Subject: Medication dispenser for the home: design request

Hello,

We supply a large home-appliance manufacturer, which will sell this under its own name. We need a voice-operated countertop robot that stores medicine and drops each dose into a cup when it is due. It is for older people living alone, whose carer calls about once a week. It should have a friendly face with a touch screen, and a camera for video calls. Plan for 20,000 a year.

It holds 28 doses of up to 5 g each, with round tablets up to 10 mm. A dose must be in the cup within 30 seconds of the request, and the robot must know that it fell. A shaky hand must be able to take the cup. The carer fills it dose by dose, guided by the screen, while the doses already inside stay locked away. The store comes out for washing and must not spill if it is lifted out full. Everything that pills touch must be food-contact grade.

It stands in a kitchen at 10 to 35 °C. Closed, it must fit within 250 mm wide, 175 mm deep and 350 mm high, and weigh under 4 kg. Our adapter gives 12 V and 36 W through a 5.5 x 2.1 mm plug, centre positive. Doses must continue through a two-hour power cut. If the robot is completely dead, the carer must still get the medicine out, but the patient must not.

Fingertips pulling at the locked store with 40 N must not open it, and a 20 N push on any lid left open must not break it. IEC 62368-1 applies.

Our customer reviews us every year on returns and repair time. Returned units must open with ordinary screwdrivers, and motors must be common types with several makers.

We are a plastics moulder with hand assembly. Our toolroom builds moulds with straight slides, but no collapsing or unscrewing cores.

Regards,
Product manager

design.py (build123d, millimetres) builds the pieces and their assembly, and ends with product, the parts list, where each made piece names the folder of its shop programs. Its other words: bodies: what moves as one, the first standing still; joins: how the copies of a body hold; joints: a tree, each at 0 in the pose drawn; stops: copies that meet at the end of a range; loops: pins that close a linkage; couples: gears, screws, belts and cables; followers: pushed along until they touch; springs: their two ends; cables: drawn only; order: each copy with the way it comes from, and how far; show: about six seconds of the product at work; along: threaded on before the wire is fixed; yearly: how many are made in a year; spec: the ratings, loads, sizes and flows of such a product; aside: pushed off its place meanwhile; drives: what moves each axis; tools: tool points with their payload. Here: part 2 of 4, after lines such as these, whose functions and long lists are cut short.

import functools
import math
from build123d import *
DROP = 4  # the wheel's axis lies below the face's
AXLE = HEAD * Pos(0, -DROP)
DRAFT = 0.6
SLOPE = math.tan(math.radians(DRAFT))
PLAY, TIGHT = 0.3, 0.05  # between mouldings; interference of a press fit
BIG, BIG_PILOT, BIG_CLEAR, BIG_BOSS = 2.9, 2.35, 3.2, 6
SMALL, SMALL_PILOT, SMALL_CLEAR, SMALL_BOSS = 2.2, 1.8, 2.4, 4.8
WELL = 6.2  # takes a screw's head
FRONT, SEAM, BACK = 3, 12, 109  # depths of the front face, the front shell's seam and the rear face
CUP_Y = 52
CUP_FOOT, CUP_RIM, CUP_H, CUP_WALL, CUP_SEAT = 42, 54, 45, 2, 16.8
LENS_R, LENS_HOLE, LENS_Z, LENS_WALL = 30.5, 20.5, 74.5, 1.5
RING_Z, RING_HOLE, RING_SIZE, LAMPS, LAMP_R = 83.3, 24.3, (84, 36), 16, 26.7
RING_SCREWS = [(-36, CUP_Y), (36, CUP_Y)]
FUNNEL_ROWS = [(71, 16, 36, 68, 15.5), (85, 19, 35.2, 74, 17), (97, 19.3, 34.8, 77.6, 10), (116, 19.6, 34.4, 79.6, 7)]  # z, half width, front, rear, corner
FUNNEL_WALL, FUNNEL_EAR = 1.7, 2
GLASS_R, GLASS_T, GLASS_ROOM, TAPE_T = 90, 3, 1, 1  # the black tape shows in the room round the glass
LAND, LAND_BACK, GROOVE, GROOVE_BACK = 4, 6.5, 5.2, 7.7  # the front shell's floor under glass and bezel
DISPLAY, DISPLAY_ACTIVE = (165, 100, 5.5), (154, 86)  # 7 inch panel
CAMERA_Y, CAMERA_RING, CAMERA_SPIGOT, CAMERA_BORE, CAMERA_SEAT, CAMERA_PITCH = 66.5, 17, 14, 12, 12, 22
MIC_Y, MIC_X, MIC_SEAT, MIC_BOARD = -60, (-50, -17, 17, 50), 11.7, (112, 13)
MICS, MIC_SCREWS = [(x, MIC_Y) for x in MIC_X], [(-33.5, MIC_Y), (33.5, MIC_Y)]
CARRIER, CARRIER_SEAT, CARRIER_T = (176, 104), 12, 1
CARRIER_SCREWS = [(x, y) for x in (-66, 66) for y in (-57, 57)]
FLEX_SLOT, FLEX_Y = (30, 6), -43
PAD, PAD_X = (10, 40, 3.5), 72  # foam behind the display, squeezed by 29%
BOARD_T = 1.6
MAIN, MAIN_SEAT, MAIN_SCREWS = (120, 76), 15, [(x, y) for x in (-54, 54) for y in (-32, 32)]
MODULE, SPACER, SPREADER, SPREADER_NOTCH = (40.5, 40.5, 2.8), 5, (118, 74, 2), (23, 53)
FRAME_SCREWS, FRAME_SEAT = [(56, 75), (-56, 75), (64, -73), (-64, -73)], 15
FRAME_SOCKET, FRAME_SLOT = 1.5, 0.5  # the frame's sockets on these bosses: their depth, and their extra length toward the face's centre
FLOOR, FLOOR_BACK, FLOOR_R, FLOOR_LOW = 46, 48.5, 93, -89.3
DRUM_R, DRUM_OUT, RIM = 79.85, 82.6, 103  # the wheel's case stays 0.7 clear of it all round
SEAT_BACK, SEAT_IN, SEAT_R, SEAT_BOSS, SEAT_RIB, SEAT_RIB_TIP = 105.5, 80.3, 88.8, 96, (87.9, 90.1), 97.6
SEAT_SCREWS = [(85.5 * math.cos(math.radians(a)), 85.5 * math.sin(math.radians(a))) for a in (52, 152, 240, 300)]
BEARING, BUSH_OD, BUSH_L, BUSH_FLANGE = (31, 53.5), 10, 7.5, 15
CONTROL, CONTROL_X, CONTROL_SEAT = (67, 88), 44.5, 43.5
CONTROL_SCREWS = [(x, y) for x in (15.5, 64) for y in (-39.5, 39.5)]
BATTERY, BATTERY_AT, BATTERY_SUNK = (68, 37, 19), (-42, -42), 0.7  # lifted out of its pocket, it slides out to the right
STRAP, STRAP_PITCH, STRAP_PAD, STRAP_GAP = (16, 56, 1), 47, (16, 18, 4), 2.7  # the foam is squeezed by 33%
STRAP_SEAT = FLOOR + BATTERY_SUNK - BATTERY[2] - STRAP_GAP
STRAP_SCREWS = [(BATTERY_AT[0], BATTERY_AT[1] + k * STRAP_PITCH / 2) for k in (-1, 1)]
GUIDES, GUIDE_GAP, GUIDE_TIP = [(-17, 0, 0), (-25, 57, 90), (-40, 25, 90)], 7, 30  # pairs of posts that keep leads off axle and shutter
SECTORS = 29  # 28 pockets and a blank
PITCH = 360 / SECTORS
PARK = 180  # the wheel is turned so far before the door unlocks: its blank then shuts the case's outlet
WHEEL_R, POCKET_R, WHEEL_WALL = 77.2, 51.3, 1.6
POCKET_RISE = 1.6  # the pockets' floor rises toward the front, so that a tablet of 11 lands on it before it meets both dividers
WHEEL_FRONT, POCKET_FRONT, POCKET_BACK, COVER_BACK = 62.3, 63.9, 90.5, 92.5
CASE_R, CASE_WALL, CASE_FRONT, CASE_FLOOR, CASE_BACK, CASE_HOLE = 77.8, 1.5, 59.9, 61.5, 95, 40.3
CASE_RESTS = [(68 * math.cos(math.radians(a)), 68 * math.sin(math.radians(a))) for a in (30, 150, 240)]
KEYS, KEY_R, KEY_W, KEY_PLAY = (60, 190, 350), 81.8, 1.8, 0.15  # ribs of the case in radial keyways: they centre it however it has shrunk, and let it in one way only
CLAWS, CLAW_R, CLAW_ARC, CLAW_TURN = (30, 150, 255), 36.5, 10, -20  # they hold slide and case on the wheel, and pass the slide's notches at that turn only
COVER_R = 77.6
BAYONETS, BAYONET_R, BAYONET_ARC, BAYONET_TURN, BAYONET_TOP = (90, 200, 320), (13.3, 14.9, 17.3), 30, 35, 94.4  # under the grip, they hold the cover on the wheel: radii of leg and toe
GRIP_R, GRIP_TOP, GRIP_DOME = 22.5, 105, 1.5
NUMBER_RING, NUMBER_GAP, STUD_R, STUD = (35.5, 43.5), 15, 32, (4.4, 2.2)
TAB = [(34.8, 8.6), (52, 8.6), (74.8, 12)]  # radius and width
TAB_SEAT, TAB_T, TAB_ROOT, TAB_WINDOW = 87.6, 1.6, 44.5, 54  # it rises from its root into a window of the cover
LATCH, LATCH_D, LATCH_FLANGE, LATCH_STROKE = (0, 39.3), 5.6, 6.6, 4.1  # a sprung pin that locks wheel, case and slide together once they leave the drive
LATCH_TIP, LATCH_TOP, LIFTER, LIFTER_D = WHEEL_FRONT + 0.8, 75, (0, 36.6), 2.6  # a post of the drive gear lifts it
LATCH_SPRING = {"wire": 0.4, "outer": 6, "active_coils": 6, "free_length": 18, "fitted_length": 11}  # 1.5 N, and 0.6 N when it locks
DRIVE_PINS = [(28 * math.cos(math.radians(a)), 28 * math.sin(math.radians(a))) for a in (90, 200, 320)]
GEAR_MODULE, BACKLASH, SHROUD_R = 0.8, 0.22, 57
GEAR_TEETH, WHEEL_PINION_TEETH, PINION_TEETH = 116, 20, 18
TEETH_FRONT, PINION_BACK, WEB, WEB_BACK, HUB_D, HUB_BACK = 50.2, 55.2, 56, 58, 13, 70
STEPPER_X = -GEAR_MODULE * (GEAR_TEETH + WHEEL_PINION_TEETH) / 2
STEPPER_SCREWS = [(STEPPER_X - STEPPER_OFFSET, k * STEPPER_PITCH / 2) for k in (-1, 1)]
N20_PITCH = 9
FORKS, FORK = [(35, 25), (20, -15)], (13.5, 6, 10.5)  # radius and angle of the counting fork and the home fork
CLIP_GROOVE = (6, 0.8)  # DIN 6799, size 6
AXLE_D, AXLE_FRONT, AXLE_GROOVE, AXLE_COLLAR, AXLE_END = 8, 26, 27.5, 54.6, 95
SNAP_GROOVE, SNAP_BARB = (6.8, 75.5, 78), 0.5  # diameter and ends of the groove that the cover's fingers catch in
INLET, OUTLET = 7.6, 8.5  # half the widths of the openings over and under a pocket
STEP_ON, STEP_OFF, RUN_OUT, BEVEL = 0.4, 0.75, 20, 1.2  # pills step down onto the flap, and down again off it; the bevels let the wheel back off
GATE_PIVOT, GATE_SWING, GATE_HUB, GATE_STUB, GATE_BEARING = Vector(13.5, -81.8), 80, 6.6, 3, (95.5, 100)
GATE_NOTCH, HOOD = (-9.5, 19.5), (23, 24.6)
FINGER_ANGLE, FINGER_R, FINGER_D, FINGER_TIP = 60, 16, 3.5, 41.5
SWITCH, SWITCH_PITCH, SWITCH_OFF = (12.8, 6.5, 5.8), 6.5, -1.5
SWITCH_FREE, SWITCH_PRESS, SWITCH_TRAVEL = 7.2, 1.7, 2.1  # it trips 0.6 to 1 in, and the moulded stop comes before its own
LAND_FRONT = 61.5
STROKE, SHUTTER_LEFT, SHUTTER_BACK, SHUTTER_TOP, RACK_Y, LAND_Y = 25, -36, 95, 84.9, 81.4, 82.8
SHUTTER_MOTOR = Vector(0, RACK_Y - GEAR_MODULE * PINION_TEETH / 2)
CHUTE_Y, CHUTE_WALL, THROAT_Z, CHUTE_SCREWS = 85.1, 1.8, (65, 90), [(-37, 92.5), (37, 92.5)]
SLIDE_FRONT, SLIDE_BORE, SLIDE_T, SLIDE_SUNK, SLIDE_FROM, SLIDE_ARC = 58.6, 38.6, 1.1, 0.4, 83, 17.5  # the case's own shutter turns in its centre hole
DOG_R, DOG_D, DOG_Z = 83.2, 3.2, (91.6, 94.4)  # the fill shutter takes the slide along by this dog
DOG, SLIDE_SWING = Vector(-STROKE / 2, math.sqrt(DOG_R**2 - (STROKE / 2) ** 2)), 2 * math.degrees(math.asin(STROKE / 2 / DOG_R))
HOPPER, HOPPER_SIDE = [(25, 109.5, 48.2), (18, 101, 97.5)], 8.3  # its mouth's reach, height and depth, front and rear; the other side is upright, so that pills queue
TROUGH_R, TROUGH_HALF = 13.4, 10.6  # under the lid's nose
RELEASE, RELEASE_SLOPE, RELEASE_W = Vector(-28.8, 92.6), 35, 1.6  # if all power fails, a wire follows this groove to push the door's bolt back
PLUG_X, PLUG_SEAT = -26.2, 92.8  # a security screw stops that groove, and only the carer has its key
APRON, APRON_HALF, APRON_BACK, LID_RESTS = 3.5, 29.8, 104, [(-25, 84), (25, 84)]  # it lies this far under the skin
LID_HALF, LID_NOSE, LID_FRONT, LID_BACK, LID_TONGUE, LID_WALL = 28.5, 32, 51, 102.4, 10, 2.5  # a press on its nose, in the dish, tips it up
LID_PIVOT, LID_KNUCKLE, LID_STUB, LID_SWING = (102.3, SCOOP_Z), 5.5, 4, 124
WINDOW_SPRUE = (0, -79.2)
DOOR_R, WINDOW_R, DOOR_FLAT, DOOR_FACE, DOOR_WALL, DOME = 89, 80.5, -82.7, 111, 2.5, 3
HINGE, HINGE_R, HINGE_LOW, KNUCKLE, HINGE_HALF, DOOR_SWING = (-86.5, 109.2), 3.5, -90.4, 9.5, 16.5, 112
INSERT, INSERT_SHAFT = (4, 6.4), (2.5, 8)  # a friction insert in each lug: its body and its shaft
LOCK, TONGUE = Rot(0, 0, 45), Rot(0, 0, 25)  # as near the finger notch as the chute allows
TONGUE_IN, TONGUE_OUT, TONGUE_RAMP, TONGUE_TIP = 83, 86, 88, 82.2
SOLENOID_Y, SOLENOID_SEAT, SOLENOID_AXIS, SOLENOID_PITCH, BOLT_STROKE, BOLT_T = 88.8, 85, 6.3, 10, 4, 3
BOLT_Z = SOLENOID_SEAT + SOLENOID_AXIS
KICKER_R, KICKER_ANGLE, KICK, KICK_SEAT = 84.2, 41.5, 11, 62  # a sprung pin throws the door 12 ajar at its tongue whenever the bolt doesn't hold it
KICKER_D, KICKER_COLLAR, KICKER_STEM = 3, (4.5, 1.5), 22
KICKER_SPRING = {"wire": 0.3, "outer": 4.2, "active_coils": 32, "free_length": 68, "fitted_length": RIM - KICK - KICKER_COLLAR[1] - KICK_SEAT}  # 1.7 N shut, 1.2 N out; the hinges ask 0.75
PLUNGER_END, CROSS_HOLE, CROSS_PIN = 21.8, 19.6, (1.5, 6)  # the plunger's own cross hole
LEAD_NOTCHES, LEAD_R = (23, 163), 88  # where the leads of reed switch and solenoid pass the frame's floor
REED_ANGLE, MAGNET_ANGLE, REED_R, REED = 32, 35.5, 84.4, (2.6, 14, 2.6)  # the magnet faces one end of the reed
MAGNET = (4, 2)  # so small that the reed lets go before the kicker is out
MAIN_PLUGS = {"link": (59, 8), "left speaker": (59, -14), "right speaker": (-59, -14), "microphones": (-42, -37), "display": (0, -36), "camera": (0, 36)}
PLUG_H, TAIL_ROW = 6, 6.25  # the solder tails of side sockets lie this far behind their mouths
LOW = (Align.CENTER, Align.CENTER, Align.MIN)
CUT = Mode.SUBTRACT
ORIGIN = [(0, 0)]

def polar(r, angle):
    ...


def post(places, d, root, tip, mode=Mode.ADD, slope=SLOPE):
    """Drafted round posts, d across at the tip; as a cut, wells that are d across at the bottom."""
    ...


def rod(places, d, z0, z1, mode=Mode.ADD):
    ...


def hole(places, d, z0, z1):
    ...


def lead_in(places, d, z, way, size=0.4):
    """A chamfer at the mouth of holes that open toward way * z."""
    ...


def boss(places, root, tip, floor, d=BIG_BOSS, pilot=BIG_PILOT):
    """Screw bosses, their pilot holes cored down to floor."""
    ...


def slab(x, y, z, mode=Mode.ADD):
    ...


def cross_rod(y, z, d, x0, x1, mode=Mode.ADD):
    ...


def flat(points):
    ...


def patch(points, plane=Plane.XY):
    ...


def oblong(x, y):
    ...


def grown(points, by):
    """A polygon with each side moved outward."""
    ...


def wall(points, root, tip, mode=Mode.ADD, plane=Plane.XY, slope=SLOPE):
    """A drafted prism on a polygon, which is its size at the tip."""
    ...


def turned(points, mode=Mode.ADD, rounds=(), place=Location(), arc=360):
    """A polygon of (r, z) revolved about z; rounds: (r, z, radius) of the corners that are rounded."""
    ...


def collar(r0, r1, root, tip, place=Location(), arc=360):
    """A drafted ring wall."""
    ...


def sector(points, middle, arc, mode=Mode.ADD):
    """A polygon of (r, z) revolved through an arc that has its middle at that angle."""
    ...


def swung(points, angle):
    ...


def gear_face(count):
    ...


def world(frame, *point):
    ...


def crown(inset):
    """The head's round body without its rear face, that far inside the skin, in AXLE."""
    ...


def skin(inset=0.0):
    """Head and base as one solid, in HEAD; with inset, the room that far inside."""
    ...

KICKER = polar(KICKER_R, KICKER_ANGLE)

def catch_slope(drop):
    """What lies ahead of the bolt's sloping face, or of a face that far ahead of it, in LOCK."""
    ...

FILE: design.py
def make_rear_door():
    y, z = HINGE
    back, under = SEAT_BACK + PLAY, DOOR_FACE - DOOR_WALL
    ledge = under - 1.8
    with BuildPart() as notch:
        with Locations(TONGUE):
            slab((-5, -0.2), (TONGUE_IN - 1, TONGUE_OUT + 1), (BOLT_Z - BOLT_T / 2 - 0.2, BOLT_Z + BOLT_T / 2 + 0.6))
        add(LOCK * catch_slope(0.2), mode=CUT)
    with BuildPart() as door:
        turned([(WINDOW_R - 2.2, ledge), (WINDOW_R + 1.8, ledge), (WINDOW_R + 1.8, under), (DOOR_R - DOOR_WALL, under), (DOOR_R - DOOR_WALL + 0.1, back), (DOOR_R, back), (DOOR_R - 0.1, DOOR_FACE - 0.4),
                (WINDOW_R + 0.1, DOOR_FACE), (WINDOW_R + 0.1, under), (WINDOW_R - 2.2, under)], rounds=[(DOOR_R, DOOR_FACE, 1.2)])
        collar(WINDOW_R - 2.7, WINDOW_R - 1.3, under, SEAT_BOSS + 1)  # this skirt stiffens it between hinge, tongue and notch
        extrude(patch([(-36, SEAT_BOSS), (36, SEAT_BOSS), (12, RIM), (-12, RIM)], Plane.XZ), DOOR_R, dir=(0, -1, 0), mode=CUT)  # the wheel's case passes over the open door
        turned(oblong((WINDOW_R + 1, DOOR_R - 1), (ledge, under + 0.5)), place=Rot(0, 0, 68), arc=44)
        turned([(WINDOW_R + 2.5, DOOR_FACE), (WINDOW_R + 3.2, under - 0.2), (DOOR_R - 2.4, under - 0.2), (DOOR_R - 2.2, DOOR_FACE)], CUT, place=Rot(0, 0, 70), arc=40)  # finger notch
        slab((-29, 29), (DOOR_FLAT, DOOR_FLAT + 1.8), (back, under))
        slab((-DOOR_R, DOOR_R), (-DOOR_R - 1, DOOR_FLAT), (back, DOOR_FACE), CUT)
        with BuildSketch(Plane.YZ):  # knuckle; fully open, its sloping back lies on the shells' edge
            stop = [Vector(y, z) + Vector(HINGE_LOW - PLAY - y, out).rotate(Axis.Z, -DOOR_SWING) for out in (4.4, 1.1)]
            add(patch([(y, z - HINGE_R), (-WINDOW_R - 0.2, z - HINGE_R + 0.1), *stop, (y, z + HINGE_R)]))
            with Locations(HINGE):
                Circle(HINGE_R)
        extrude(amount=KNUCKLE, both=True)
        cross_rod(y, z, INSERT_SHAFT[0] - TIGHT, -KNUCKLE, KNUCKLE, CUT)
        tongue, tip = ([world(TONGUE, *p) for p in oblong(x, (TONGUE_IN + 0.2 + less / 10, TONGUE_OUT - 0.2 - less))] for x, less in (((-4, 6), 0), ((-0.2, 4), 0.7)))
        wall(tongue, under + 0.5, TONGUE_RAMP)
        loft([patch(tongue, Plane.XY.offset(TONGUE_RAMP)), patch(tip, Plane.XY.offset(TONGUE_TIP))], ruled=True)  # this ramp of 57 degrees pushes the bolt back as the door is shut
        add(notch.part, mode=CUT)
        hole([WINDOW_SPRUE], 3.2, under - 0.3, under)  # clears the window's gate
        post([polar(REED_R, MAGNET_ANGLE)], MAGNET[0] + 2.4, under + 0.5, back + 0.2)
        hole([polar(REED_R, MAGNET_ANGLE)], MAGNET[0] + 0.1, back, back + MAGNET[1] + 0.2)
    return door.part


def make_door_window():
    under = DOOR_FACE - DOOR_WALL
    with BuildPart() as window:
        with BuildSketch(Plane.XZ):
            with BuildLine():
                Polyline((WINDOW_R - 3, under), (WINDOW_R, under), (WINDOW_R, DOOR_FACE), (WINDOW_R - 3, DOOR_FACE))
                for z in (under, DOOR_FACE):
                    TangentArc((0, z + DOME), (WINDOW_R - 3, z), tangent=(1, 0))
                Line((0, under + DOME), (0, DOOR_FACE + DOME))
            make_face()
        revolve(axis=Axis.Z)
    return window.part


def make_door_bolt():
    """A cap that is pinned on the solenoid's plunger, with a nose that is set in toward the door's tongue."""
    front, back = BOLT_Z - BOLT_T / 2, BOLT_Z + BOLT_T / 2
    with BuildPart() as bolt:
        extrude(patch([(17.6, 82), (22, 81), (24.5, 79.9), (28, 79.2), (28, 84), (23.4, SOLENOID_Y), (17.6, SOLENOID_Y)], Plane.XY.offset(front)), BOLT_T, dir=(0, 0, 1))
        extrude(patch([(27.3, back), (28, back - 1.1), (29, back)], Plane.XZ.offset(-70)), 30, dir=(0, 1, 0), mode=CUT)  # meets the tongue's ramp
        add(catch_slope(0), mode=CUT)
        cross_rod(SOLENOID_Y, BOLT_Z, 7, 17.6, 23.4)
        cross_rod(SOLENOID_Y, BOLT_Z, 4.1, 17.6, PLUNGER_END + 0.1, CUT)
        hole([(CROSS_HOLE, SOLENOID_Y)], CROSS_PIN[0], SOLENOID_SEAT, RIM)
    return bolt.part


def kicker_profile():
    """As the shut door holds it: a stem in the spring, a collar that stops on the door seat, and a nose on the door."""
    r, (collar_d, thick), top, tip = KICKER_D / 2, KICKER_COLLAR, RIM - KICK, DOOR_FACE - DOOR_WALL
    end = top - thick - KICKER_STEM
    return [(0, end), (r - 0.4, end), (r, end + 0.4), (r, top - thick), (collar_d / 2, top - thick), (collar_d / 2, top), (r, top), (r, tip - 0.6), (r - 0.6, tip), (0, tip)]


def make_door_kicker():
    with BuildPart() as kicker:
        turned(kicker_profile())
    return kicker.part


def coil(sizes):
    with BuildPart() as spring:
        turned(oblong((sizes["outer"] / 2 - sizes["wire"], sizes["outer"] / 2), (0, sizes["fitted_length"])))
    return spring.part


def make_kicker_spring():
    return coil(KICKER_SPRING)


# ---- Cup bay


def make_cup():
    foot, rim = CUP_FOOT / 2, CUP_RIM / 2
    with BuildPart() as cup:
        turned([(0, 0), (foot, 0), (rim, CUP_H), (rim - CUP_WALL, CUP_H), (foot - CUP_WALL + 0.4, 3), (0, 3)], rounds=[(foot, 0, 2), (rim, CUP_H, 0.7), (rim - CUP_WALL, CUP_H, 0.7), (foot - CUP_WALL, 3, 2)])
    return cup.part


def make_light_ring():
    top, ears = RING_Z - LENS_WALL, [(x, 0) for x, _ in RING_SCREWS]
    with BuildPart() as ring:
        turned([(LENS_HOLE, LENS_Z), (LENS_R - 0.1, LENS_Z), (LENS_R, top), (LENS_R - LENS_WALL, top), (LENS_R - LENS_WALL - 0.1, LENS_Z + LENS_WALL), (LENS_HOLE, LENS_Z + LENS_WALL)], rounds=[(LENS_R, LENS_Z, 1)])
        with BuildSketch(Plane.XY.offset(top)):
            SlotCenterToCenter(ears[1][0] - ears[0][0], 8)
            Circle(LENS_R - LENS_WALL, mode=CUT)
        extrude(amount=LENS_WALL)
        hole(ears, BIG_CLEAR, top, RING_Z)
    return ring.part


def funnel_cone(grow):
    with BuildPart() as cone:
        for z, half, front, rear, corner in FUNNEL_ROWS:
            with BuildSketch(Plane.XY.offset(z)):
                with Locations((0, (front + rear) / 2)):
                    RectangleRounded(2 * (half + grow), rear - front + 2 * grow, corner + grow)
        loft(ruled=True)
    return cone.part


def funnel_rim():
    """What the drum, the frame's floor and the gate's bearing take from the funnel's top."""
    with BuildPart() as rim:
        rod(ORIGIN, 2 * DRUM_OUT + 0.6, 0, BACK)
        wall(oblong((-40, 40), (0, WEB_BACK)), 0, 3.8 - FLOOR_LOW, plane=Plane.XZ)
        wall(oblong((GATE_PIVOT.X - 3.5, GATE_PIVOT.X + 3.5), (POCKET_FRONT + 20, BACK)), 0, 3.5 - GATE_PIVOT.Y, plane=Plane.XZ)
    return AXLE * rim.part


def ear_pads(reach):
    """What stands over the funnel's ears, so that its flaring wall doesn't hang over them."""
    return Solid.make_loft([patch(oblong((-reach - more, reach + more), (CUP_Y - half, CUP_Y + half)), Plane.XY.offset(z)).outer_wire() for z, half, more in ((RING_Z + BOARD_T, 4, 0.35), (FUNNEL_ROWS[-1][0], 4.35, 0))], True)


def make_outlet_funnel():
    seat = RING_Z + BOARD_T
    with BuildPart() as funnel:
        add(funnel_cone(FUNNEL_WALL))
        with BuildSketch(Plane.XY.offset(seat)):
            with Locations((0, CUP_Y)):
                SlotCenterToCenter(RING_SCREWS[1][0] - RING_SCREWS[0][0], 7.8)
        extrude(amount=FUNNEL_EAR)
        add(ear_pads(21.6))
        add([funnel_cone(0), funnel_rim()], mode=CUT)
        hole(RING_SCREWS, BIG_CLEAR, RING_Z, seat + FUNNEL_EAR)
    return funnel.part


# ---- Frame

GATE = Pos(GATE_PIVOT)
GATE_SWITCHES = [GATE * Rot(0, 0, angle) * Location((FINGER_R - SWITCH_OFF, side * (SWITCH_PRESS - SWITCH_FREE - FINGER_D / 2), z), (90 - 90 * side, 0, 0))
                 for angle, side, z in ((FINGER_ANGLE, 1, FLOOR - SWITCH[2]), (FINGER_ANGLE + GATE_SWING, -1, FLOOR))]
SHUTTER_SWITCHES = [Location((side * (SHUTTER_LEFT - SWITCH_FREE + SWITCH_PRESS), SHUTTER_TOP - 1.2 + SWITCH_OFF, z), (0, 90 - 90 * side, -90)) for side, z in ((1, FLOOR - SWITCH[2]), (-1, FLOOR))]
N20_PLACES = [GATE * Rot(0, 0, 90), Pos(SHUTTER_MOTOR)]
N20_SCREWS = [world(m, k * N20_PITCH / 2, 0) for m in N20_PLACES for k in (-1, 1)]
SOLENOID = LOCK * Pos(0, SOLENOID_Y, SOLENOID_SEAT)
SOLENOID_SCREWS = [world(SOLENOID, k * SOLENOID_PITCH / 2, 0) for k in (-1, 1)]
PILLARS = [(x, y + DROP) for x, y in FRAME_SCREWS]
FORK_PLACES = [Rot(0, 0, angle) * Pos(r, 0, CONTROL_SEAT) for r, angle in FORKS]


def switch_pegs(side):
    """Each switch has a peg in one of its holes, and a screw in the other."""
    return [world(s, side * SWITCH_PITCH / 2, 0) for s in GATE_SWITCHES + SHUTTER_SWITCHES]


def case_r(z):
    """The radius that the pills slide on."""
    return CASE_R + (z - CASE_FRONT) * SLOPE


def slide_r(z):
    """The inside of the inlet slide's blade."""
    return case_r(z) + CASE_WALL - SLIDE_SUNK + 0.2


def rack_room(front):
    """The gap in the drum for the pinion, and a wider one that the rack's teeth pass over."""
    with BuildPart() as room:
        wall(oblong((-19, 19), (DRUM_R - 2, LAND_Y + 2)), front, LAND_FRONT)
        wall(oblong((-31, 31), (RACK_Y - GEAR_MODULE - 2, LAND_Y + 2)), front, LAND_FRONT)
    return room.part


def make_frame():
    long = RIM - FLOOR_BACK
    tower = lambda inset: [world(SOLENOID, *p) for p in oblong((-10.5 + inset, 10.5 - inset), (-7.4 + inset, 6 - inset))]
    clear = math.degrees(math.asin(FINGER_D / 2 / FINGER_R))
    with BuildPart() as hood:  # parts the gears from the outlet
        collar(*HOOD, FLOOR_BACK, CASE_FRONT, GATE, 180)
        rod(ORIGIN, DRUM_R + DRUM_OUT, FLOOR, RIM, Mode.INTERSECT)
    with BuildPart() as frame:
        with BuildSketch(Plane.XY.offset(FLOOR)):
            Circle(FLOOR_R)
            with Locations(*PILLARS):
                Circle(6.5)
            with Locations((-31, 85), (31, 85)):
                RectangleRounded(32, 22, 4)
            add(patch(grown(tower(0), 1.5)))
            with Locations((0, FLOOR_LOW - 10)):
                Rectangle(2 * FLOOR_R, 20, mode=CUT)
            with Locations((0, LID_PIVOT[0] + DROP)):  # for the chute's trough
                Rectangle(2 * (TROUGH_HALF + CHUTE_WALL + 1), 2 * (TROUGH_R + CHUTE_WALL), mode=CUT)
        extrude(amount=FLOOR_BACK - FLOOR)
        # drum, with the lands that carry the shutter, the lock's tower, and the wells of the door seat's screws
        post(ORIGIN, 2 * (DRUM_OUT - long * SLOPE), FLOOR_BACK, RIM)
        wall(oblong((-14.5, 14.5), (70, LAND_Y - (RIM - LAND_FRONT) * SLOPE)), FLOOR_BACK, RIM)
        post(SEAT_SCREWS, WELL + 3.2, FLOOR_BACK, SEAT_BOSS)
        wall(tower(0), FLOOR_BACK, SOLENOID_SEAT)
        wall([world(LOCK, *p) for p in oblong((21, 22.6), (78, 84))], FLOOR_BACK, BOLT_Z - BOLT_T / 2 - 0.2)  # carries the bolt's nose
        post([KICKER], KICKER_COLLAR[0] + 4.1, FLOOR_BACK, RIM)
        for angle in KEYS:
            wall(swung(oblong((DRUM_R + 1, KEY_R + 2.8), (-3, 3)), angle), FLOOR_BACK, RIM)
        collar(DRUM_R + 1.5, DRUM_OUT + 0.1, FLOOR_BACK, RIM, Rot(0, 0, KEYS[0]), 22)  # backs the inlet slide's room
        post(ORIGIN, 2 * DRUM_R, RIM, FLOOR_BACK, CUT)
        post([KICKER], KICKER_COLLAR[0] + 0.2, RIM, KICK_SEAT, CUT)
        post([KICKER], KICKER_COLLAR[0] + 0.2, FLOOR - 1, KICK_SEAT - 2, CUT)
        post(SEAT_SCREWS, WELL, FLOOR - 1, SEAT_BOSS - 2.5, CUT)
        hole(SEAT_SCREWS, BIG_CLEAR, FLOOR, SEAT_BOSS)
        wall(tower(2), FLOOR - 1, SOLENOID_SEAT - 2, CUT)
        hole(SOLENOID_SCREWS, 2.4, FLOOR, SOLENOID_SEAT)
        # the wheel's case runs in three keyways, and stops on three posts
        half = KEY_W / 2 + KEY_PLAY - (CASE_FRONT - FLOOR_BACK) * SLOPE
        for angle in KEYS:
            wall(swung(oblong((DRUM_R - 2, KEY_R + 0.6), (-half, half)), angle), RIM, FLOOR_BACK, CUT)
        post(CASE_RESTS, 4, FLOOR_BACK, CASE_FRONT)
        room = [(slide_r(z) + SLIDE_T + 0.6, z) for z in (FLOOR_BACK, RIM)]
        turned([(DRUM_R - 2, FLOOR_BACK), *room, (DRUM_R - 2, RIM)], CUT, place=Rot(0, 0, SLIDE_FROM - SLIDE_SWING - 1.5), arc=SLIDE_ARC + SLIDE_SWING + 3)
        wall(oblong((DOG.X - 4.5, 4.5 - DOG.X), (75, 90)), RIM + 1, DOG_Z[0] - 0.9, CUT)
        wall(oblong(GATE_NOTCH, (-90, -70)), RIM + 1, FLOOR_BACK, CUT)
        add(hood.part)
        for side in (-1, 1):  # they take a push on the gate off its motor's shaft
            wall([GATE_PIVOT + p for p in flat(oblong((side * 2.3, side * 4), (-1.5, 1.5)))], FLOOR_BACK, TEETH_FRONT - 0.15)
        wall(oblong((-INLET, INLET), (75, 90)), RIM + 1, POCKET_FRONT + PLAY, CUT)
        add(rack_room(FLOOR_BACK), mode=CUT)
        slab((SHUTTER_LEFT, -SHUTTER_LEFT), (DRUM_R - 2.2, SHUTTER_TOP + 2.7), (FLOOR, FLOOR_BACK), CUT)  # the ends of this slot stop the shutter
        # pillars to the front shell, each with a radial slot for its boss and screw: they centre the frame however it has shrunk
        post(PILLARS, WELL + 3.2, FLOOR, FRAME_SEAT - FRAME_SOCKET)
        post(PILLARS, WELL, FLOOR_BACK + 1, FRAME_SEAT + 2.5, CUT)
        for width, deep in ((BIG_CLEAR, FLOOR - FRAME_SEAT), (BIG_BOSS + PLAY, -FRAME_SOCKET)):
            with BuildSketch(Plane.XY.offset(FRAME_SEAT)):
                with Locations(*[Location((x, y + DROP), (0, 0, math.degrees(math.atan2(y, x)))) for x, y in FRAME_SCREWS]):
                    SlotCenterToCenter(FRAME_SLOT, width)
            extrude(amount=deep, mode=CUT)
        chamfer([edge for tip in frame.faces().group_by(Axis.Z)[0] for edge in tip.inner_wires().edges()], 0.4)
        # bearing tube
        post(ORIGIN, BUSH_FLANGE, FLOOR, BEARING[0])
        post(ORIGIN, BUSH_FLANGE, FLOOR_BACK, BEARING[1])
        hole(ORIGIN, BUSH_OD, *BEARING)
        lead_in(ORIGIN, BUSH_OD, BEARING[0], -1)
        lead_in(ORIGIN, BUSH_OD, BEARING[1], 1)
        # seats of the motors
        boss(STEPPER_SCREWS, FLOOR_BACK, WEB, FLOOR, 7, 2.9)
        hole([(STEPPER_X, 0)], 9.2, FLOOR, FLOOR_BACK)
        hole([GATE_PIVOT, SHUTTER_MOTOR], 4.2, FLOOR, FLOOR_BACK)
        hole(N20_SCREWS, 1.8, FLOOR, FLOOR_BACK)
        turned(oblong((FINGER_R - 2.2, FINGER_R + 2.2), (FLOOR, FLOOR_BACK)), CUT, place=GATE * Rot(0, 0, FINGER_ANGLE - clear), arc=GATE_SWING + 2 * clear)  # the ends of this slot stop the gate
        # switches, board, battery and chute
        rod(switch_pegs(-1), 1.9, FLOOR - 4, FLOOR)
        post(switch_pegs(1), 4.4, FLOOR_BACK, FLOOR_BACK + 5.5)
        post(switch_pegs(1), 1.6, FLOOR - 1, FLOOR_BACK + 4.3, CUT)
        with BuildSketch(Plane.XY.offset(FLOOR)):
            with Locations(*[Rot(0, 0, angle) * Pos(FLOOR_R, 0) for angle in LEAD_NOTCHES]):
                SlotCenterToCenter(2 * (FLOOR_R - LEAD_R), 4)
        extrude(amount=FLOOR_BACK - FLOOR, mode=CUT)
        boss(CONTROL_SCREWS, FLOOR, CONTROL_SEAT, FLOOR_BACK, SMALL_BOSS, SMALL_PILOT)
        with Locations(*FORK_PLACES):
            Box(FORK[0] + 1, FORK[1] + 1, FLOOR_BACK - CONTROL_SEAT, align=LOW, mode=CUT)
        boss(STRAP_SCREWS, FLOOR, STRAP_SEAT, STRAP_SEAT + 10)
        post(STRAP_SCREWS, 2.6, FLOOR_BACK, STRAP_SEAT + 11.5, CUT)
        (x, y), (along, across, thick) = BATTERY_AT, BATTERY
        wall(oblong((x - along / 2 - PLAY, x + along / 2 + PLAY), (y - (across - thick) / 2 - 3.7, y + (across - thick) / 2 + 3.7)), FLOOR - 1, FLOOR + BATTERY_SUNK, CUT)
        wall(oblong((x + along / 2 + 0.6, x + along / 2 + 2.4), (y - 8, y + 12)), FLOOR, FLOOR - 8)
        for side in (-1, 1):
            wall(oblong((x + 8, x + 28), (y + side * (across / 2 + PLAY), y + side * (across / 2 + PLAY + 1.5))), FLOOR, FLOOR - 11)
        post([world(Location((x, y), (0, 0, turn)), k * (GUIDE_GAP / 2 + 1.5), 0) for x, y, turn in GUIDES for k in (-1, 1)], 3, FLOOR, GUIDE_TIP)
        boss(CHUTE_SCREWS, FLOOR, FLOOR - 5.5, FLOOR_BACK)
    return frame.part


# ---- Dose wheel and its drive


def claw_windows():
    """The core reaches through the wheel's floor here, to form the claws."""
    with BuildPart() as windows:
        for angle in CLAWS:
            sector(oblong((CLAW_R + 1.5, CASE_HOLE + 0.3), (WEB_BACK, POCKET_FRONT)), angle, CLAW_ARC)
    return windows.part


def bayonet_windows():
    """The cavity reaches through it here, to form the bayonet's toes."""
    (_, leg, toe), top = BAYONET_R, COVER_BACK + 0.15
    with BuildPart() as windows:
        for angle in BAYONETS:
            sector([(leg - 0.3, WHEEL_FRONT), (toe + 2.2, WHEEL_FRONT), (toe + 0.7, top), (leg, top)], angle, BAYONET_ARC)
    return windows.part


def make_dose_wheel():
    rim = lambda z: WHEEL_R + (z - WHEEL_FRONT) * SLOPE
    inner, leg, toe = BAYONET_R
    with BuildPart() as divider:
        wall(oblong((POCKET_R - 0.6, WHEEL_R + 2), (-0.5, 0.5)), POCKET_FRONT, POCKET_BACK)
        sector([(0, WHEEL_FRONT), (rim(WHEEL_FRONT), WHEEL_FRONT), (rim(POCKET_BACK), POCKET_BACK), (0, POCKET_BACK)], 0, 20, Mode.INTERSECT)
    with BuildPart() as wheel:
        turned([(0, WHEEL_FRONT), (rim(WHEEL_FRONT), WHEEL_FRONT), (rim(POCKET_FRONT), POCKET_FRONT), (0, POCKET_FRONT)])
        turned([(POCKET_R - 1.4, POCKET_FRONT), (POCKET_R + POCKET_RISE, POCKET_FRONT), (POCKET_R, POCKET_BACK), (POCKET_R - 1.1, POCKET_BACK)])
        with PolarLocations(0, SECTORS, 90 + PITCH / 2):
            add(divider.part)
        # the blank is closed at the rim; the red tab reaches into it
        sector([(rim(POCKET_FRONT) - WHEEL_WALL, POCKET_FRONT), (rim(POCKET_FRONT), POCKET_FRONT), (rim(POCKET_BACK), POCKET_BACK), (rim(POCKET_BACK) - WHEEL_WALL, POCKET_BACK)], 90, PITCH)
        slab((-TAB[1][1] / 2 - 0.15, TAB[1][1] / 2 + 0.15), (POCKET_R - 2, POCKET_R + 1), (TAB_SEAT - 0.5, POCKET_BACK), CUT)
        # hub and drive
        post(ORIGIN, HUB_D + 3.6, POCKET_FRONT, HUB_BACK + 2)
        hole(ORIGIN, HUB_D + PLAY, WHEEL_FRONT, HUB_BACK + 2)
        lead_in(ORIGIN, HUB_D + PLAY, WHEEL_FRONT, -1, 0.8)
        post(DRIVE_PINS, 7.4, POCKET_FRONT, POCKET_FRONT + 3)
        hole(DRIVE_PINS, 4.2, WHEEL_FRONT, POCKET_FRONT + 3)
        lead_in(DRIVE_PINS, 4.2, WHEEL_FRONT, -1, 0.6)
        # the cover's bayonet, and the claws for slide and case
        collar(inner, leg + 0.2, POCKET_FRONT, POCKET_BACK)
        for angle in BAYONETS:
            sector([(inner, POCKET_BACK), (toe, POCKET_BACK), (toe, BAYONET_TOP), (inner + 0.3, BAYONET_TOP)], angle, BAYONET_ARC)
        for angle in CLAWS:
            sector([(CLAW_R + 0.2, WEB_BACK - 1.5), (CASE_HOLE - 0.8, WEB_BACK - 1.5), (CASE_HOLE - PLAY, WEB_BACK - 1), (CASE_HOLE - PLAY, WHEEL_FRONT), (CLAW_R, WHEEL_FRONT)], angle, CLAW_ARC)
        add([bayonet_windows(), claw_windows()], mode=CUT)
        # the latch's tube
        post([LATCH], LATCH_FLANGE + 3, POCKET_FRONT, TAB_SEAT)
        post([LATCH], LATCH_FLANGE + PLAY, TAB_SEAT, LATCH_TOP - 2 - LATCH_STROKE, CUT)
        hole([LATCH], LATCH_D + 0.25, WHEEL_FRONT, LATCH_TOP)
        hole([LIFTER], LIFTER_D + 0.8, WHEEL_FRONT, LATCH_TIP + 0.4)
    return wheel.part


def make_wheel_latch():
    """As the drive gear's post holds it, clear of case and slide."""
    r, flange = LATCH_D / 2, LATCH_FLANGE / 2
    with BuildPart() as latch:
        turned([(0, LATCH_TIP), (r - 0.4, LATCH_TIP), (r - 0.1, LATCH_TIP + 0.3), (r, LATCH_TOP - 2), (flange, LATCH_TOP - 2), (flange, LATCH_TOP), (1.5, LATCH_TOP), (1.35, LATCH_TIP + 1.5), (0, LATCH_TIP + 1.5)])
    return latch.part


def make_latch_spring():
    return coil(LATCH_SPRING)


def latch_notch():
    """Where the latch drops in when the wheel is parked."""
    hole(swung([LATCH], PARK), LATCH_D + PLAY, CASE_FRONT - 0.1, WHEEL_FRONT)


def track(x, z, deep=0.0):
    """A point of the pills' track at the outlet, or that far under it."""
    return Vector(x, -math.sqrt((case_r(z) + deep) ** 2 - x**2))


def make_wheel_case():
    """It closes the pockets' rim and stands still. Out of the robot, the wheel's blank shuts its outlet and the slide its inlet, and the latch locks both."""
    edge, lip, outlet = OUTLET - PLAY, WHEEL_FRONT - PLAY, oblong((-OUTLET, OUTLET), (-90, 1.2 - CASE_R))
    dip = [track(x, CASE_FLOOR, deep) for x, deep in ((edge + 2.7 * BEVEL, -STEP_OFF), (edge, STEP_OFF), (0, STEP_OFF), (-edge, STEP_OFF), (-edge - RUN_OUT / 2, STEP_OFF / 2), (-edge - 1.2 * RUN_OUT, -0.2 * STEP_OFF))]
    with BuildPart() as case:
        turned([(CASE_HOLE, CASE_FRONT), (CASE_R + CASE_WALL - 0.6, CASE_FRONT), (case_r(CASE_FLOOR) + CASE_WALL, CASE_FLOOR), (case_r(CASE_BACK) + CASE_WALL, CASE_BACK), (case_r(CASE_BACK) + 0.3, CASE_BACK),
                (case_r(CASE_BACK - 1), CASE_BACK - 1), (case_r(CASE_FLOOR), CASE_FLOOR), (CASE_HOLE + 4, CASE_FLOOR), (CASE_HOLE + 3.5, lip), (CASE_HOLE, lip)])
        for angle in KEYS:
            wall(swung(oblong((CASE_R + 1, KEY_R), (-KEY_W / 2, KEY_W / 2)), angle), CASE_BACK, CASE_FRONT)
        with BuildSketch(Plane.XY.offset(CASE_FLOOR)):
            with BuildLine():
                Polyline(dip[-1], (0, -60), *dip[:2])
                ThreePointArc(*dip[1:4])
                ThreePointArc(*dip[3:])
            make_face()
        extrude(amount=CASE_BACK - CASE_FRONT, dir=(0, -SLOPE, 1), mode=CUT)
        wall(outlet, CASE_FRONT, POCKET_BACK + 2 * PLAY, CUT)
        wall(outlet, CASE_FRONT, CASE_FRONT + 1.2, CUT, slope=1)  # leads the gate's flap in
        slab((-INLET - PLAY, INLET + PLAY), (70, 90), (POCKET_FRONT, POCKET_BACK), CUT)
        bed = [(slide_r(z) - 0.2, z) for z in (CASE_FRONT, CASE_BACK)]  # the slide's; its ends are the slide's stops
        turned([*bed, (DRUM_OUT, CASE_BACK), (DRUM_OUT, CASE_FRONT)], CUT, place=Rot(0, 0, SLIDE_FROM - SLIDE_SWING - 0.5), arc=SLIDE_ARC + SLIDE_SWING + 1)
        latch_notch()
    return case.part

def make_inlet_slide():
    """A blade over the case's inlet, on an arm from a ring. It is open only while the fill shutter is."""
    back, top, (front, end) = CASE_FRONT - 0.1, WHEEL_FRONT - 0.4, DOG_Z
    with BuildPart() as slide:
        turned([(SLIDE_BORE, SLIDE_FRONT), (SLIDE_BORE + 7, SLIDE_FRONT), (SLIDE_BORE + 7, back), (CASE_HOLE - 0.2, back), (CASE_HOLE - 0.2, top - 0.3), (CASE_HOLE - 0.5, top), (SLIDE_BORE, top)])
        turned([(SLIDE_BORE + 6, SLIDE_FRONT), (slide_r(SLIDE_FRONT) + SLIDE_T - 0.5, SLIDE_FRONT), (slide_r(back) + SLIDE_T, back), (slide_r(end) + SLIDE_T, end), (slide_r(end), end), (slide_r(back), back), (SLIDE_BORE + 6, back)],
               place=Rot(0, 0, SLIDE_FROM), arc=SLIDE_ARC)
        with BuildSketch(Plane.XY.offset(front)):
            add(patch(swung(oblong((-1, 1), (slide_r(end) + 0.5, DOG_R)), SLIDE_SWING / 2)))
        extrude(amount=end - front)
        turned([(0, front), (DOG_D / 2 - 0.4, front), (DOG_D / 2, front + 0.4), (DOG_D / 2, end), (0, end)], place=Pos(DOG))
        for angle in CLAWS:
            sector(oblong((SLIDE_BORE - 1, CASE_HOLE + 0.1), (SLIDE_FRONT, WHEEL_FRONT)), angle + CLAW_TURN, CLAW_ARC + 2, CUT)
        latch_notch()
    return slide.part


def tab_outline(rows=TAB):
    return [(side * w / 2, r) for side in (1, -1) for r, w in rows[::side]]


def make_wheel_cover():
    """Three fingers hold the whole wheel on the axle; a pull of about 7 N at the grip frees it. With the red tab pushed in, the cover turns off its bayonet, and lifts by the grip."""
    (inner, leg, toe), (_, (_, narrow), outer) = BAYONET_R, TAB
    r, catch, studs = AXLE_D / 2, SNAP_GROOVE[2], [polar(STUD_R, 90 + k * PITCH) for k in range(SECTORS)]
    with BuildPart() as cover:
        turned([(r + PLAY, POCKET_BACK), (COVER_R - 0.4, POCKET_BACK), (COVER_R, POCKET_BACK + 0.4), (COVER_R, COVER_BACK), (r + PLAY, COVER_BACK)])
        collar(GRIP_R - 3.4, GRIP_R - 2.15, COVER_BACK, COVER_BACK + 2.5)  # the grip is bonded round it
        for angle in (0, 120, 240):
            turned([(r + PLAY, POCKET_BACK), (r + 0.15, catch + 0.15), (r - SNAP_BARB, catch - SNAP_BARB), (r - SNAP_BARB, catch - 1), (r + PLAY, catch - 2.7), (r + 1.4, catch - 2.7), (r + 1.7, POCKET_BACK)],
                   place=Rot(0, 0, angle), arc=60)
        rod(studs, STUD[0], COVER_BACK, COVER_BACK + 0.6)
        hole(studs, STUD[1], COVER_BACK, COVER_BACK + 0.6)
        for angle in BAYONETS:
            sector(oblong((inner - 0.25, leg + PLAY), (POCKET_BACK, COVER_BACK)), angle + BAYONET_TURN / 2, BAYONET_ARC + BAYONET_TURN + 3, CUT)
            sector(oblong((inner - 0.25, toe + PLAY), (POCKET_BACK, COVER_BACK)), angle + BAYONET_TURN, BAYONET_ARC + 3, CUT)
        with BuildSketch(Plane.XY.offset(POCKET_BACK)) as window:
            add(patch(grown(tab_outline([(TAB_WINDOW, narrow + PLAY), outer]), PLAY)))
            fillet(window.vertices(), 0.8)
        extrude(amount=COVER_BACK - POCKET_BACK, mode=CUT)
    return cover.part


def make_number_ring():
    with BuildPart() as ring:
        with BuildSketch():
            Circle(NUMBER_RING[1])
            Circle(NUMBER_RING[0], mode=CUT)
            add(patch([(0, 0), *[polar(POCKET_R, 90 + side * NUMBER_GAP / 2) for side in (-1, 1)]]), mode=CUT)  # the red tab shows here
        extrude(amount=0.25)
    return ring.part


def tab_line():
    """The tab's underside, in radius and depth."""
    (first, _), _, (last, _) = TAB
    return [(first, TAB_SEAT), (TAB_ROOT, TAB_SEAT), (last, COVER_BACK - 0.1 - TAB_T)]


def make_cover_tab():
    """The red tab over the blank: a leaf that stands in the cover's window and keeps it from turning, until it is pushed 2 in. Its root caps the latch's tube."""
    under = tab_line()
    with BuildPart() as tab:
        extrude(patch([*under, *[(r, z + TAB_T) for r, z in under[::-1]]], Plane.YZ), TAB[-1][1], both=True)
        with BuildSketch(Plane.XY.offset(TAB_SEAT)) as plan:
            add(patch(tab_outline()))
            fillet([v for v in plan.vertices() if abs(v.Y - TAB[1][0]) > 1], 1)
        extrude(amount=COVER_BACK - TAB_SEAT, dir=(0, 0, 1), mode=Mode.INTERSECT)
        seat = LATCH_TOP + LATCH_SPRING["fitted_length"]
        turned([(2, seat), (LATCH_FLANGE / 2, seat), (LATCH_FLANGE / 2 + PLAY, seat + PLAY), (LATCH_FLANGE / 2 + PLAY, TAB_SEAT), (2.1, TAB_SEAT)], place=Pos(*LATCH))
        hole([LATCH], STUD[0], TAB_SEAT + TAB_T - 0.3, COVER_BACK)  # a round mark, like the cover's studs
    return tab.part


def make_hub_grip():
    with BuildPart() as grip:
        with BuildSketch(Plane.XZ):
            with BuildLine():
                Polyline((GRIP_R - 2.2, GRIP_TOP - 2), (GRIP_R - 2, COVER_BACK), (GRIP_R, COVER_BACK), (GRIP_R - 0.3, GRIP_TOP))
                for r, z in ((GRIP_R - 2.2, GRIP_TOP - 2), (GRIP_R - 0.3, GRIP_TOP)):
                    TangentArc((0, z + GRIP_DOME), (r, z), tangent=(1, 0))
                Line((0, GRIP_TOP + GRIP_DOME - 2), (0, GRIP_TOP + GRIP_DOME))
            make_face()
        revolve(axis=Axis.Z)
        fillet(grip.edges().filter_by(lambda e: e.is_closed).sort_by(Axis.Z)[-1], 2.5)
    return grip.part


def make_drive_gear():
    """Black, so that its flags stop the forks' infrared. The stepper's gearbox holds it at rest."""
    rim_r = GEAR_MODULE * GEAR_TEETH / 2 - 3.2
    (count_r, count_at), (home_r, home_at) = FORKS
    with BuildPart() as gear:
        extrude(Pos(0, 0, TEETH_FRONT) * gear_face(GEAR_TEETH), WEB_BACK - TEETH_FRONT, dir=(0, 0, 1))
        rod(ORIGIN, 2 * SHROUD_R, WEB + 0.4, WEB_BACK)  # keeps the pinion on its shaft
        post(ORIGIN, 2 * rim_r, TEETH_FRONT, WEB, CUT)
        post(ORIGIN, HUB_D, WEB_BACK, HUB_BACK)
        chamfer(gear.edges().group_by(Axis.Z)[-1], 0.6)
        collar(GRIP_R - 2, GRIP_R - 0.4, WEB_BACK, WHEEL_FRONT)  # seat of the wheel
        post(DRIVE_PINS, 3.8, WEB_BACK, POCKET_FRONT + 4)
        post([LIFTER], LIFTER_D, WEB_BACK, LATCH_TIP)
        for angle in CLAWS:
            sector(oblong((CLAW_R - 0.4, CASE_HOLE + PLAY), (WEB, WEB_BACK)), angle, CLAW_ARC + 4, CUT)
        flags = [Rot(0, 0, count_at + k * PITCH) * Pos(count_r, 0) for k in range(SECTORS)] + [Rot(0, 0, home_at) * Pos(home_r, 0)]
        with BuildSketch(Plane.XY.offset(WEB)):
            with Locations(*flags):
                Rectangle(1.5, 3.6)
        extrude(amount=TEETH_FRONT - WEB, taper=1)
        hole(ORIGIN, AXLE_D - 0.1, WEB, HUB_BACK)
        lead_in(ORIGIN, AXLE_D - 0.1, WEB, -1)
    return gear.part


def make_wheel_pinion():
    with BuildPart() as pinion:
        extrude(gear_face(WHEEL_PINION_TEETH), 6, dir=(0, 0, 1))
        turned([(4.3, 6), (4.4, 3), (5.4, 3), (5.5, 6)], CUT)
        with BuildSketch():  # for the stepper's 5 mm shaft with flats 3 apart
            Circle(2.5 - 0.04)
            Rectangle(6, 3 - TIGHT, mode=Mode.INTERSECT)
        extrude(amount=6, mode=CUT)
    return pinion.part


def d_bore():
    """For the N20's 3 mm D shaft, 2.5 over the flat."""
    with BuildSketch(mode=Mode.PRIVATE) as bore:
        Circle(1.5 - 0.04)
        with Locations((0, 2)):
            Rectangle(4, 2, mode=CUT)
    return bore.sketch


def make_pinion():
    long = PINION_BACK - TEETH_FRONT
    with BuildPart() as pinion:
        extrude(gear_face(PINION_TEETH), long, dir=(0, 0, 1))
        turned([(3.2, long), (3.3, 2.5), (4.6, 2.5), (4.7, long)], CUT)
        extrude(d_bore(), long, mode=CUT)
    return pinion.part


def axle_profile():
    r = AXLE_D / 2
    return [(0, AXLE_FRONT), (r - 0.6, AXLE_FRONT), (r, AXLE_FRONT + 0.6), (r, AXLE_COLLAR), (5.5, AXLE_COLLAR), (5.5, WEB), (r, WEB), (r, AXLE_END - 2.5), (r - 1.1, AXLE_END), (0, AXLE_END)]


def make_axle():
    with BuildPart() as axle:
        turned(axle_profile())
        turned(oblong((CLIP_GROOVE[0] / 2, AXLE_D), (AXLE_GROOVE, AXLE_GROOVE + CLIP_GROOVE[1])), CUT)
        turned(oblong((SNAP_GROOVE[0] / 2, AXLE_D), SNAP_GROOVE[1:]), CUT)
    return axle.part


# ---- Outlet gate, about its pivot


def flap_front():
    """Ahead of the wheel's case, the flap is cut back to its neck."""
    with BuildPart() as room:
        wall([Vector(*p) - GATE_PIVOT for p in oblong((-12, 6), (-90, -75))], FLOOR_BACK, CASE_FRONT + PLAY)
    return room.part


def make_gate():
    """It sits on its motor's shaft. The motor runs on past each switch until the finger lies on its stop; open, the flap hangs clear of the outlet."""
    front, back, finger = TEETH_FRONT, POCKET_BACK + PLAY, polar(FINGER_R, FINGER_ANGLE)
    edge = OUTLET - PLAY + (back - front) * SLOPE
    top = [track(x, front, deep) - GATE_PIVOT for x, deep in ((edge, STEP_ON), (BEVEL / 2, STEP_ON / 2), (BEVEL - edge, 0), (-edge, 0.9))]
    with BuildPart() as gate:
        with BuildSketch(Plane.XY.offset(front)):
            with BuildLine():
                ThreePointArc(*top[:3])
                Polyline(*top[2:], (top[3].X, 1.8), (-8, 0.9), (-0.5, -1.9), (-0.5, 1.9), (top[0].X, 2.4), top[0])
            make_face()
        extrude(amount=back - front, taper=DRAFT)
        add(flap_front(), mode=CUT)
        post(ORIGIN, GATE_HUB, front, WEB_BACK)
        post(ORIGIN, GATE_STUB + 0.4, WEB_BACK, GATE_BEARING[0] - PLAY)
        rod(ORIGIN, GATE_STUB, back, GATE_BEARING[1])
        chamfer(gate.edges().group_by(Axis.Z)[-1], 0.4)
        with BuildSketch(Plane.XY.offset(front)):
            SlotCenterPoint(finger / 2, finger, 4.2)
        extrude(amount=3)
        rod([finger], FINGER_D, FINGER_TIP, front)  # works both end switches
        extrude(Pos(0, 0, front) * d_bore(), WEB + 0.5 - front, mode=CUT)
        lead_in(ORIGIN, 2.9, front, -1, 0.3)
    return gate.part


# ---- Fill shutter and chute

UPRIGHT = Plane.ZX  # its x is the depth, its y is AXLE's x, and it faces up
PLUG = UPRIGHT.location * Pos(BOLT_Z, PLUG_X, PLUG_SEAT)


def make_fill_shutter():
    front, right, step = TEETH_FRONT, -SHUTTER_LEFT - STROKE, math.pi * GEAR_MODULE
    under = lambda z: LAND_Y + 0.2 - (z - LAND_FRONT) * SLOPE
    flank, root, tip = math.tan(math.radians(20)), RACK_Y + 1.25 * GEAR_MODULE, RACK_Y - GEAR_MODULE
    half = lambda y: step / 4 - BACKLASH / 4 + (y - RACK_Y) * flank
    teeth = [((k + 0.5) * step + side * half(y), y) for k in range(-12, 2) for side, y in ((-1, root), (-1, tip), (1, tip), (1, root))]
    with BuildPart() as shutter:
        extrude(patch([(under(front), front), (SHUTTER_TOP, front), (SHUTTER_TOP, SHUTTER_BACK), (under(SHUTTER_BACK), SHUTTER_BACK)], Plane.YZ.offset(SHUTTER_LEFT)), right - SHUTTER_LEFT, dir=(1, 0, 0))
        fillet(shutter.edges().filter_by(Axis.Y).group_by(Axis.Z)[-1], 4)
        extrude(patch([*teeth, (teeth[-1][0], LAND_Y + 1), (teeth[0][0], LAND_Y + 1)], Plane.XY.offset(TEETH_FRONT)), PINION_BACK + PLAY - TEETH_FRONT, dir=(0, 0, 1))
        slab((teeth[0][0], teeth[-1][0]), (tip, LAND_Y + 1), (PINION_BACK + PLAY, PINION_BACK + PLAY + 1.2))  # keeps the pinion on its shaft
        slab((-STROKE - INLET - 0.2, -STROKE + INLET + 0.2), (RACK_Y, CHUTE_Y), (THROAT_Z[0] - 0.5, THROAT_Z[1] + 0.5), CUT)
        fork, notch = DOG_D / 2 + 0.15, DOG_Z[0] - 0.7  # for the inlet slide's dog, which comes in from the rear
        slab((DOG.X - fork - 2, DOG.X + fork + 2), (DOG.Y - 1, SHUTTER_TOP), (notch + 0.4, SHUTTER_BACK))
        mouth = [(fork, notch), (fork, SHUTTER_BACK - 1.2), (fork + 1, SHUTTER_BACK)]
        extrude(patch([(z, DOG.X + side * x) for side in (1, -1) for x, z in mouth[::side]], UPRIGHT.offset(RACK_Y - 2)), 10, dir=(0, 1, 0), mode=CUT)
        for x in (SHUTTER_LEFT, right - 4):  # fingers for the end switches
            slab((x, x + 4), (SHUTTER_TOP - 2.4, SHUTTER_TOP), (FLOOR - 5, front + 1))
    return shutter.part


def hopper(grow):
    """The chute's hopper, from its throat to its mouth."""
    (w0, y0, z0), (w1, y1, z1) = HOPPER
    mouth, throat = grown([(z0, -w0), (z1, -w1), (z1, HOPPER_SIDE), (z0, HOPPER_SIDE)], grow), grown(oblong(THROAT_Z, (-INLET + 0.2, INLET - 0.2)), grow)
    height = lambda z: y0 + (y1 - y0) * (z - z0) / (z1 - z0)
    with BuildPart() as cone:
        loft([Face(Wire.make_polygon([(p.Y, CHUTE_Y, p.X) for p in throat])), Face(Wire.make_polygon([(p.Y, height(p.X), p.X) for p in mouth]))], ruled=True)
        slope = Plane((0, LID_PIVOT[0] + DROP - 4.8, FLOOR_BACK), x_dir=(1, 0, 0), z_dir=(0, 3, 1))  # under the lid's knuckle
        wall(grown(oblong((-LID_TONGUE - PLAY, LID_TONGUE + PLAY), (-12, 5)), grow), 10, -grow, plane=slope)
    return cone.part


def trough(grow, lean):
    """The room that the lid's nose sweeps; lean is the draft of its sides."""
    y, z, r = LID_PIVOT[0] + DROP, LID_PIVOT[1], TROUGH_R + grow
    with BuildPart() as room:
        with BuildSketch(Plane.YZ):
            with Locations((y, z)):
                Circle(r)
            add(patch(oblong((y, y + r), (z - r, z + r))))
        extrude(amount=2 * TROUGH_HALF, both=True)
        add(trough_plan(grow, lean), mode=Mode.INTERSECT)
    return room.part


def trough_plan(grow, lean):
    half, (low, high) = TROUGH_HALF + grow, (CHUTE_Y, CHUTE_Y + 30)[::lean]
    with BuildPart() as plan:
        wall(oblong((SEAM, FLOOR_BACK + grow), (-half, half)), low, high, plane=UPRIGHT)
    return plan.part


def make_fill_chute():
    """A hopper in an apron, and a trough ahead of it: they close the whole opening under the lid, so that neither pills nor drips fall into the head."""
    half, back, top = -SHUTTER_LEFT + PLAY, SHUTTER_BACK + 0.15, CHUTE_Y + CHUTE_WALL
    high, front = CHUTE_Y + 25, FLOOR_BACK + 25 * SLOPE
    with BuildPart() as hollow:
        wall(oblong((front + CHUTE_WALL, back - 0.3), (CHUTE_WALL - APRON_HALF, APRON_HALF - CHUTE_WALL)), CHUTE_Y, high, plane=UPRIGHT)
        wall(oblong((back + CHUTE_WALL + 0.3, BACK), (-half, half)), CHUTE_Y - 1, high, plane=UPRIGHT)
        add(crown(APRON + CHUTE_WALL), mode=Mode.INTERSECT)
        add(hopper(CHUTE_WALL + 0.2), mode=CUT)
        with Locations(UPRIGHT * Pos(BOLT_Z, PLUG_X, CHUTE_Y + 0.6)):  # the security screw's boss
            Cone(3, 3.6, 20, align=LOW, mode=CUT)
        wall(oblong((FLOOR, THROAT_Z[0]), (-0.6, 0.6)), high, CHUTE_Y, CUT, UPRIGHT)  # this rib holds the rack in mesh
    with BuildPart() as rests:
        for x, z in LID_RESTS:
            with Locations(UPRIGHT * Pos(z, x, top)):
                Cone(1.7, 1.3, 20, align=LOW)
        add(Pos(0, DROP) * skin(LID_WALL), mode=Mode.INTERSECT)
        add(crown(APRON + 1), mode=CUT)
    groove = lambda x, lift: RELEASE + Vector(x - RELEASE.X, (x - RELEASE.X) * math.tan(math.radians(RELEASE_SLOPE)) + lift)
    with BuildPart() as apron:
        wall(oblong((front, APRON_BACK), (-APRON_HALF, APRON_HALF)), CHUTE_Y, high, plane=UPRIGHT)
        add(trough(CHUTE_WALL, 1))
        wall(oblong((BOLT_Z - RELEASE_W - 0.2, BOLT_Z + RELEASE_W + 0.2), (-half - 1, -APRON_HALF + 1)), top - 0.5, high, plane=UPRIGHT)
        extrude(patch([groove(-45, 1.3), groove(-25, 1.3), (-25, high), (-45, high)], Plane.XY.offset(BOLT_Z)), 3, both=True, mode=CUT)
        add(crown(APRON), mode=Mode.INTERSECT)
    with BuildPart() as chute:
        slab((-half - CHUTE_WALL, half + CHUTE_WALL), (LAND_Y - 0.4, top), (FLOOR_BACK, back + CHUTE_WALL))
        fillet(chute.edges().filter_by(Axis.Y).group_by(Axis.Z)[-1], 4 + CHUTE_WALL)
        with BuildSketch(UPRIGHT.offset(CHUTE_Y)):  # the shutter's track
            with Locations((back - 30, 0)):
                RectangleRounded(60, 2 * half, 4)
        extrude(amount=-5, mode=CUT)
        slab((-6.5, 6.5), (LAND_Y - 0.4, top), (FLOOR_BACK, TEETH_FRONT - 0.15))  # its front guide
        slab((DOG.X - DOG_D, DOG.X + DOG_D), (LAND_Y - 1, CHUTE_Y), (back - 1, BACK), CUT)  # the inlet slide's dog passes here
        add([apron.part, rests.part])
        add([hopper(0), hollow.part, trough(0, -1)], mode=CUT)
        with BuildSketch(Plane.YZ):  # for the sockets of the lid's stubs
            with Locations((LID_PIVOT[0] + DROP, LID_PIVOT[1])):
                Circle(4.1)
                Rectangle(10, 8.2, align=(Align.MIN, Align.CENTER))
        extrude(amount=TROUGH_HALF + 3, both=True, mode=CUT)
        extrude(patch([groove(-45, 0), groove(-25, 0), (-25, high), (-45, high)], Plane.XY.offset(BOLT_Z)), RELEASE_W / 2, both=True, mode=CUT)
        turned([(0, -5.5), (SMALL_PILOT / 2, -5.5), (SMALL_PILOT / 2, 0), (SMALL + 0.05, 0), (SMALL + 0.15, 6), (0, 6)], CUT, place=PLUG)
        for x, y in CHUTE_SCREWS:  # slotted ears
            wall(oblong((FLOOR_BACK + 0.1, FLOOR_BACK + 2), (x - math.copysign(6, x), x + math.copysign(3.6, x))), top, y + 3.5, plane=UPRIGHT)
            hole([(x, y)], BIG_CLEAR, FLOOR, WEB - 3)
            extrude(patch([(x - BIG_CLEAR / 2, y), (x + BIG_CLEAR / 2, y), (x + 1.8, y + 5), (x - 1.8, y + 5)], Plane.XY.offset(FLOOR)), 7, dir=(0, 0, 1), mode=CUT)
    return chute.part


# ---- Flat pieces


def make_camera_ring():
    r = CAMERA_RING / 2
    with BuildPart() as ring:
        turned([(r - 1, 0), (r - 0.3, 0), (r, 0.3), (r, LAND), (CAMERA_SPIGOT / 2, LAND), (CAMERA_SPIGOT / 2, LAND_BACK - 0.3), (CAMERA_SPIGOT / 2 - 0.3, LAND_BACK), (CAMERA_BORE / 2, LAND_BACK), (CAMERA_BORE / 2, r - 1 - CAMERA_BORE / 2)])
    return ring.part


def make_face_tape():
    with BuildPart() as tape:
        with BuildSketch(mode=Mode.PRIVATE) as window:
            RectangleRounded(DISPLAY_ACTIVE[0] + 1, DISPLAY_ACTIVE[1] + 1, 12)
        with BuildSketch():
            Circle(GLASS_R)
            add(window.sketch, mode=CUT)
            with Locations((0, CAMERA_Y)):
                Circle(CAMERA_RING / 2 + 0.5, mode=CUT)
            with Locations(*MICS, (0, MIC_Y)):
                Circle(2, mode=CUT)
        extrude(amount=TAPE_T)
    return tape.part


def make_microphone_gasket():
    with BuildPart() as gasket:
        with BuildSketch():
            Circle(4.5)
            Circle(1.5, mode=CUT)
        extrude(amount=1)
    return gasket.part


def foam_pad(size):
    with BuildPart() as pad:
        with BuildSketch():
            RectangleRounded(*size[:2], 2)
        extrude(amount=size[2])
    return pad.part


def make_display_pad():
    return foam_pad(PAD)


def make_battery_pad():
    return foam_pad(STRAP_PAD)


def make_display_carrier():
    with BuildPart() as carrier:
        with BuildSketch() as blank:
            Rectangle(*CARRIER)
            with Locations(*[(x, 0) for x, y in CARRIER_SCREWS if y > 0]):
                Rectangle(14, 2 * CARRIER_SCREWS[1][1] + 12)
            fillet(blank.vertices(), 3)
            with Locations(*CARRIER_SCREWS):
                Circle(BIG_CLEAR / 2, mode=CUT)
            with Locations(*MAIN_SCREWS):  # for M3 clinch standoffs
                Circle(2.1, mode=CUT)
            with Locations((0, FLEX_Y)):
                SlotOverall(*FLEX_SLOT, mode=CUT)
            for name, tails in (("link", 6), ("left speaker", 2), ("right speaker", 2)):  # room for solder tails
                x, y = MAIN_PLUGS[name]
                with Locations((x - math.copysign(TAIL_ROW, x), y)):
                    SlotCenterToCenter(2 * (tails - 1), 6, rotation=90, mode=CUT)
        extrude(amount=CARRIER_T)
    return carrier.part


def make_heat_spreader():
    with BuildPart() as spreader:
        with BuildSketch() as blank:
            Rectangle(*SPREADER[:2])
            with Locations((-SPREADER[0] / 2, 0), (SPREADER[0] / 2, 0)):
                Rectangle(2 * SPREADER_NOTCH[0], SPREADER_NOTCH[1], mode=CUT)
            fillet(blank.vertices(), 2)
            with Locations(*MAIN_SCREWS):
                Circle(1.7, mode=CUT)
        extrude(amount=SPREADER[2])
    return spreader.part


def make_battery_strap():
    with BuildPart() as strap:
        with BuildSketch():
            RectangleRounded(*STRAP[:2], 3)
            with GridLocations(0, STRAP_PITCH, 1, 2):
                Circle(BIG_CLEAR / 2, mode=CUT)
        extrude(amount=STRAP[2])
    return strap.part


def bare_board(size, holes, d, x=0.0):
    with BuildPart() as board:
        with BuildSketch():
            with Locations((x, 0)):
                RectangleRounded(*size, 2)
            with Locations(*holes):
                Circle(d / 2, mode=CUT)
        extrude(amount=BOARD_T)
    return board.part


def make_main_board():
    return bare_board(MAIN, MAIN_SCREWS, 3.2)


def make_controller_board():
    return bare_board(CONTROL, CONTROL_SCREWS, 2.7, CONTROL_X)
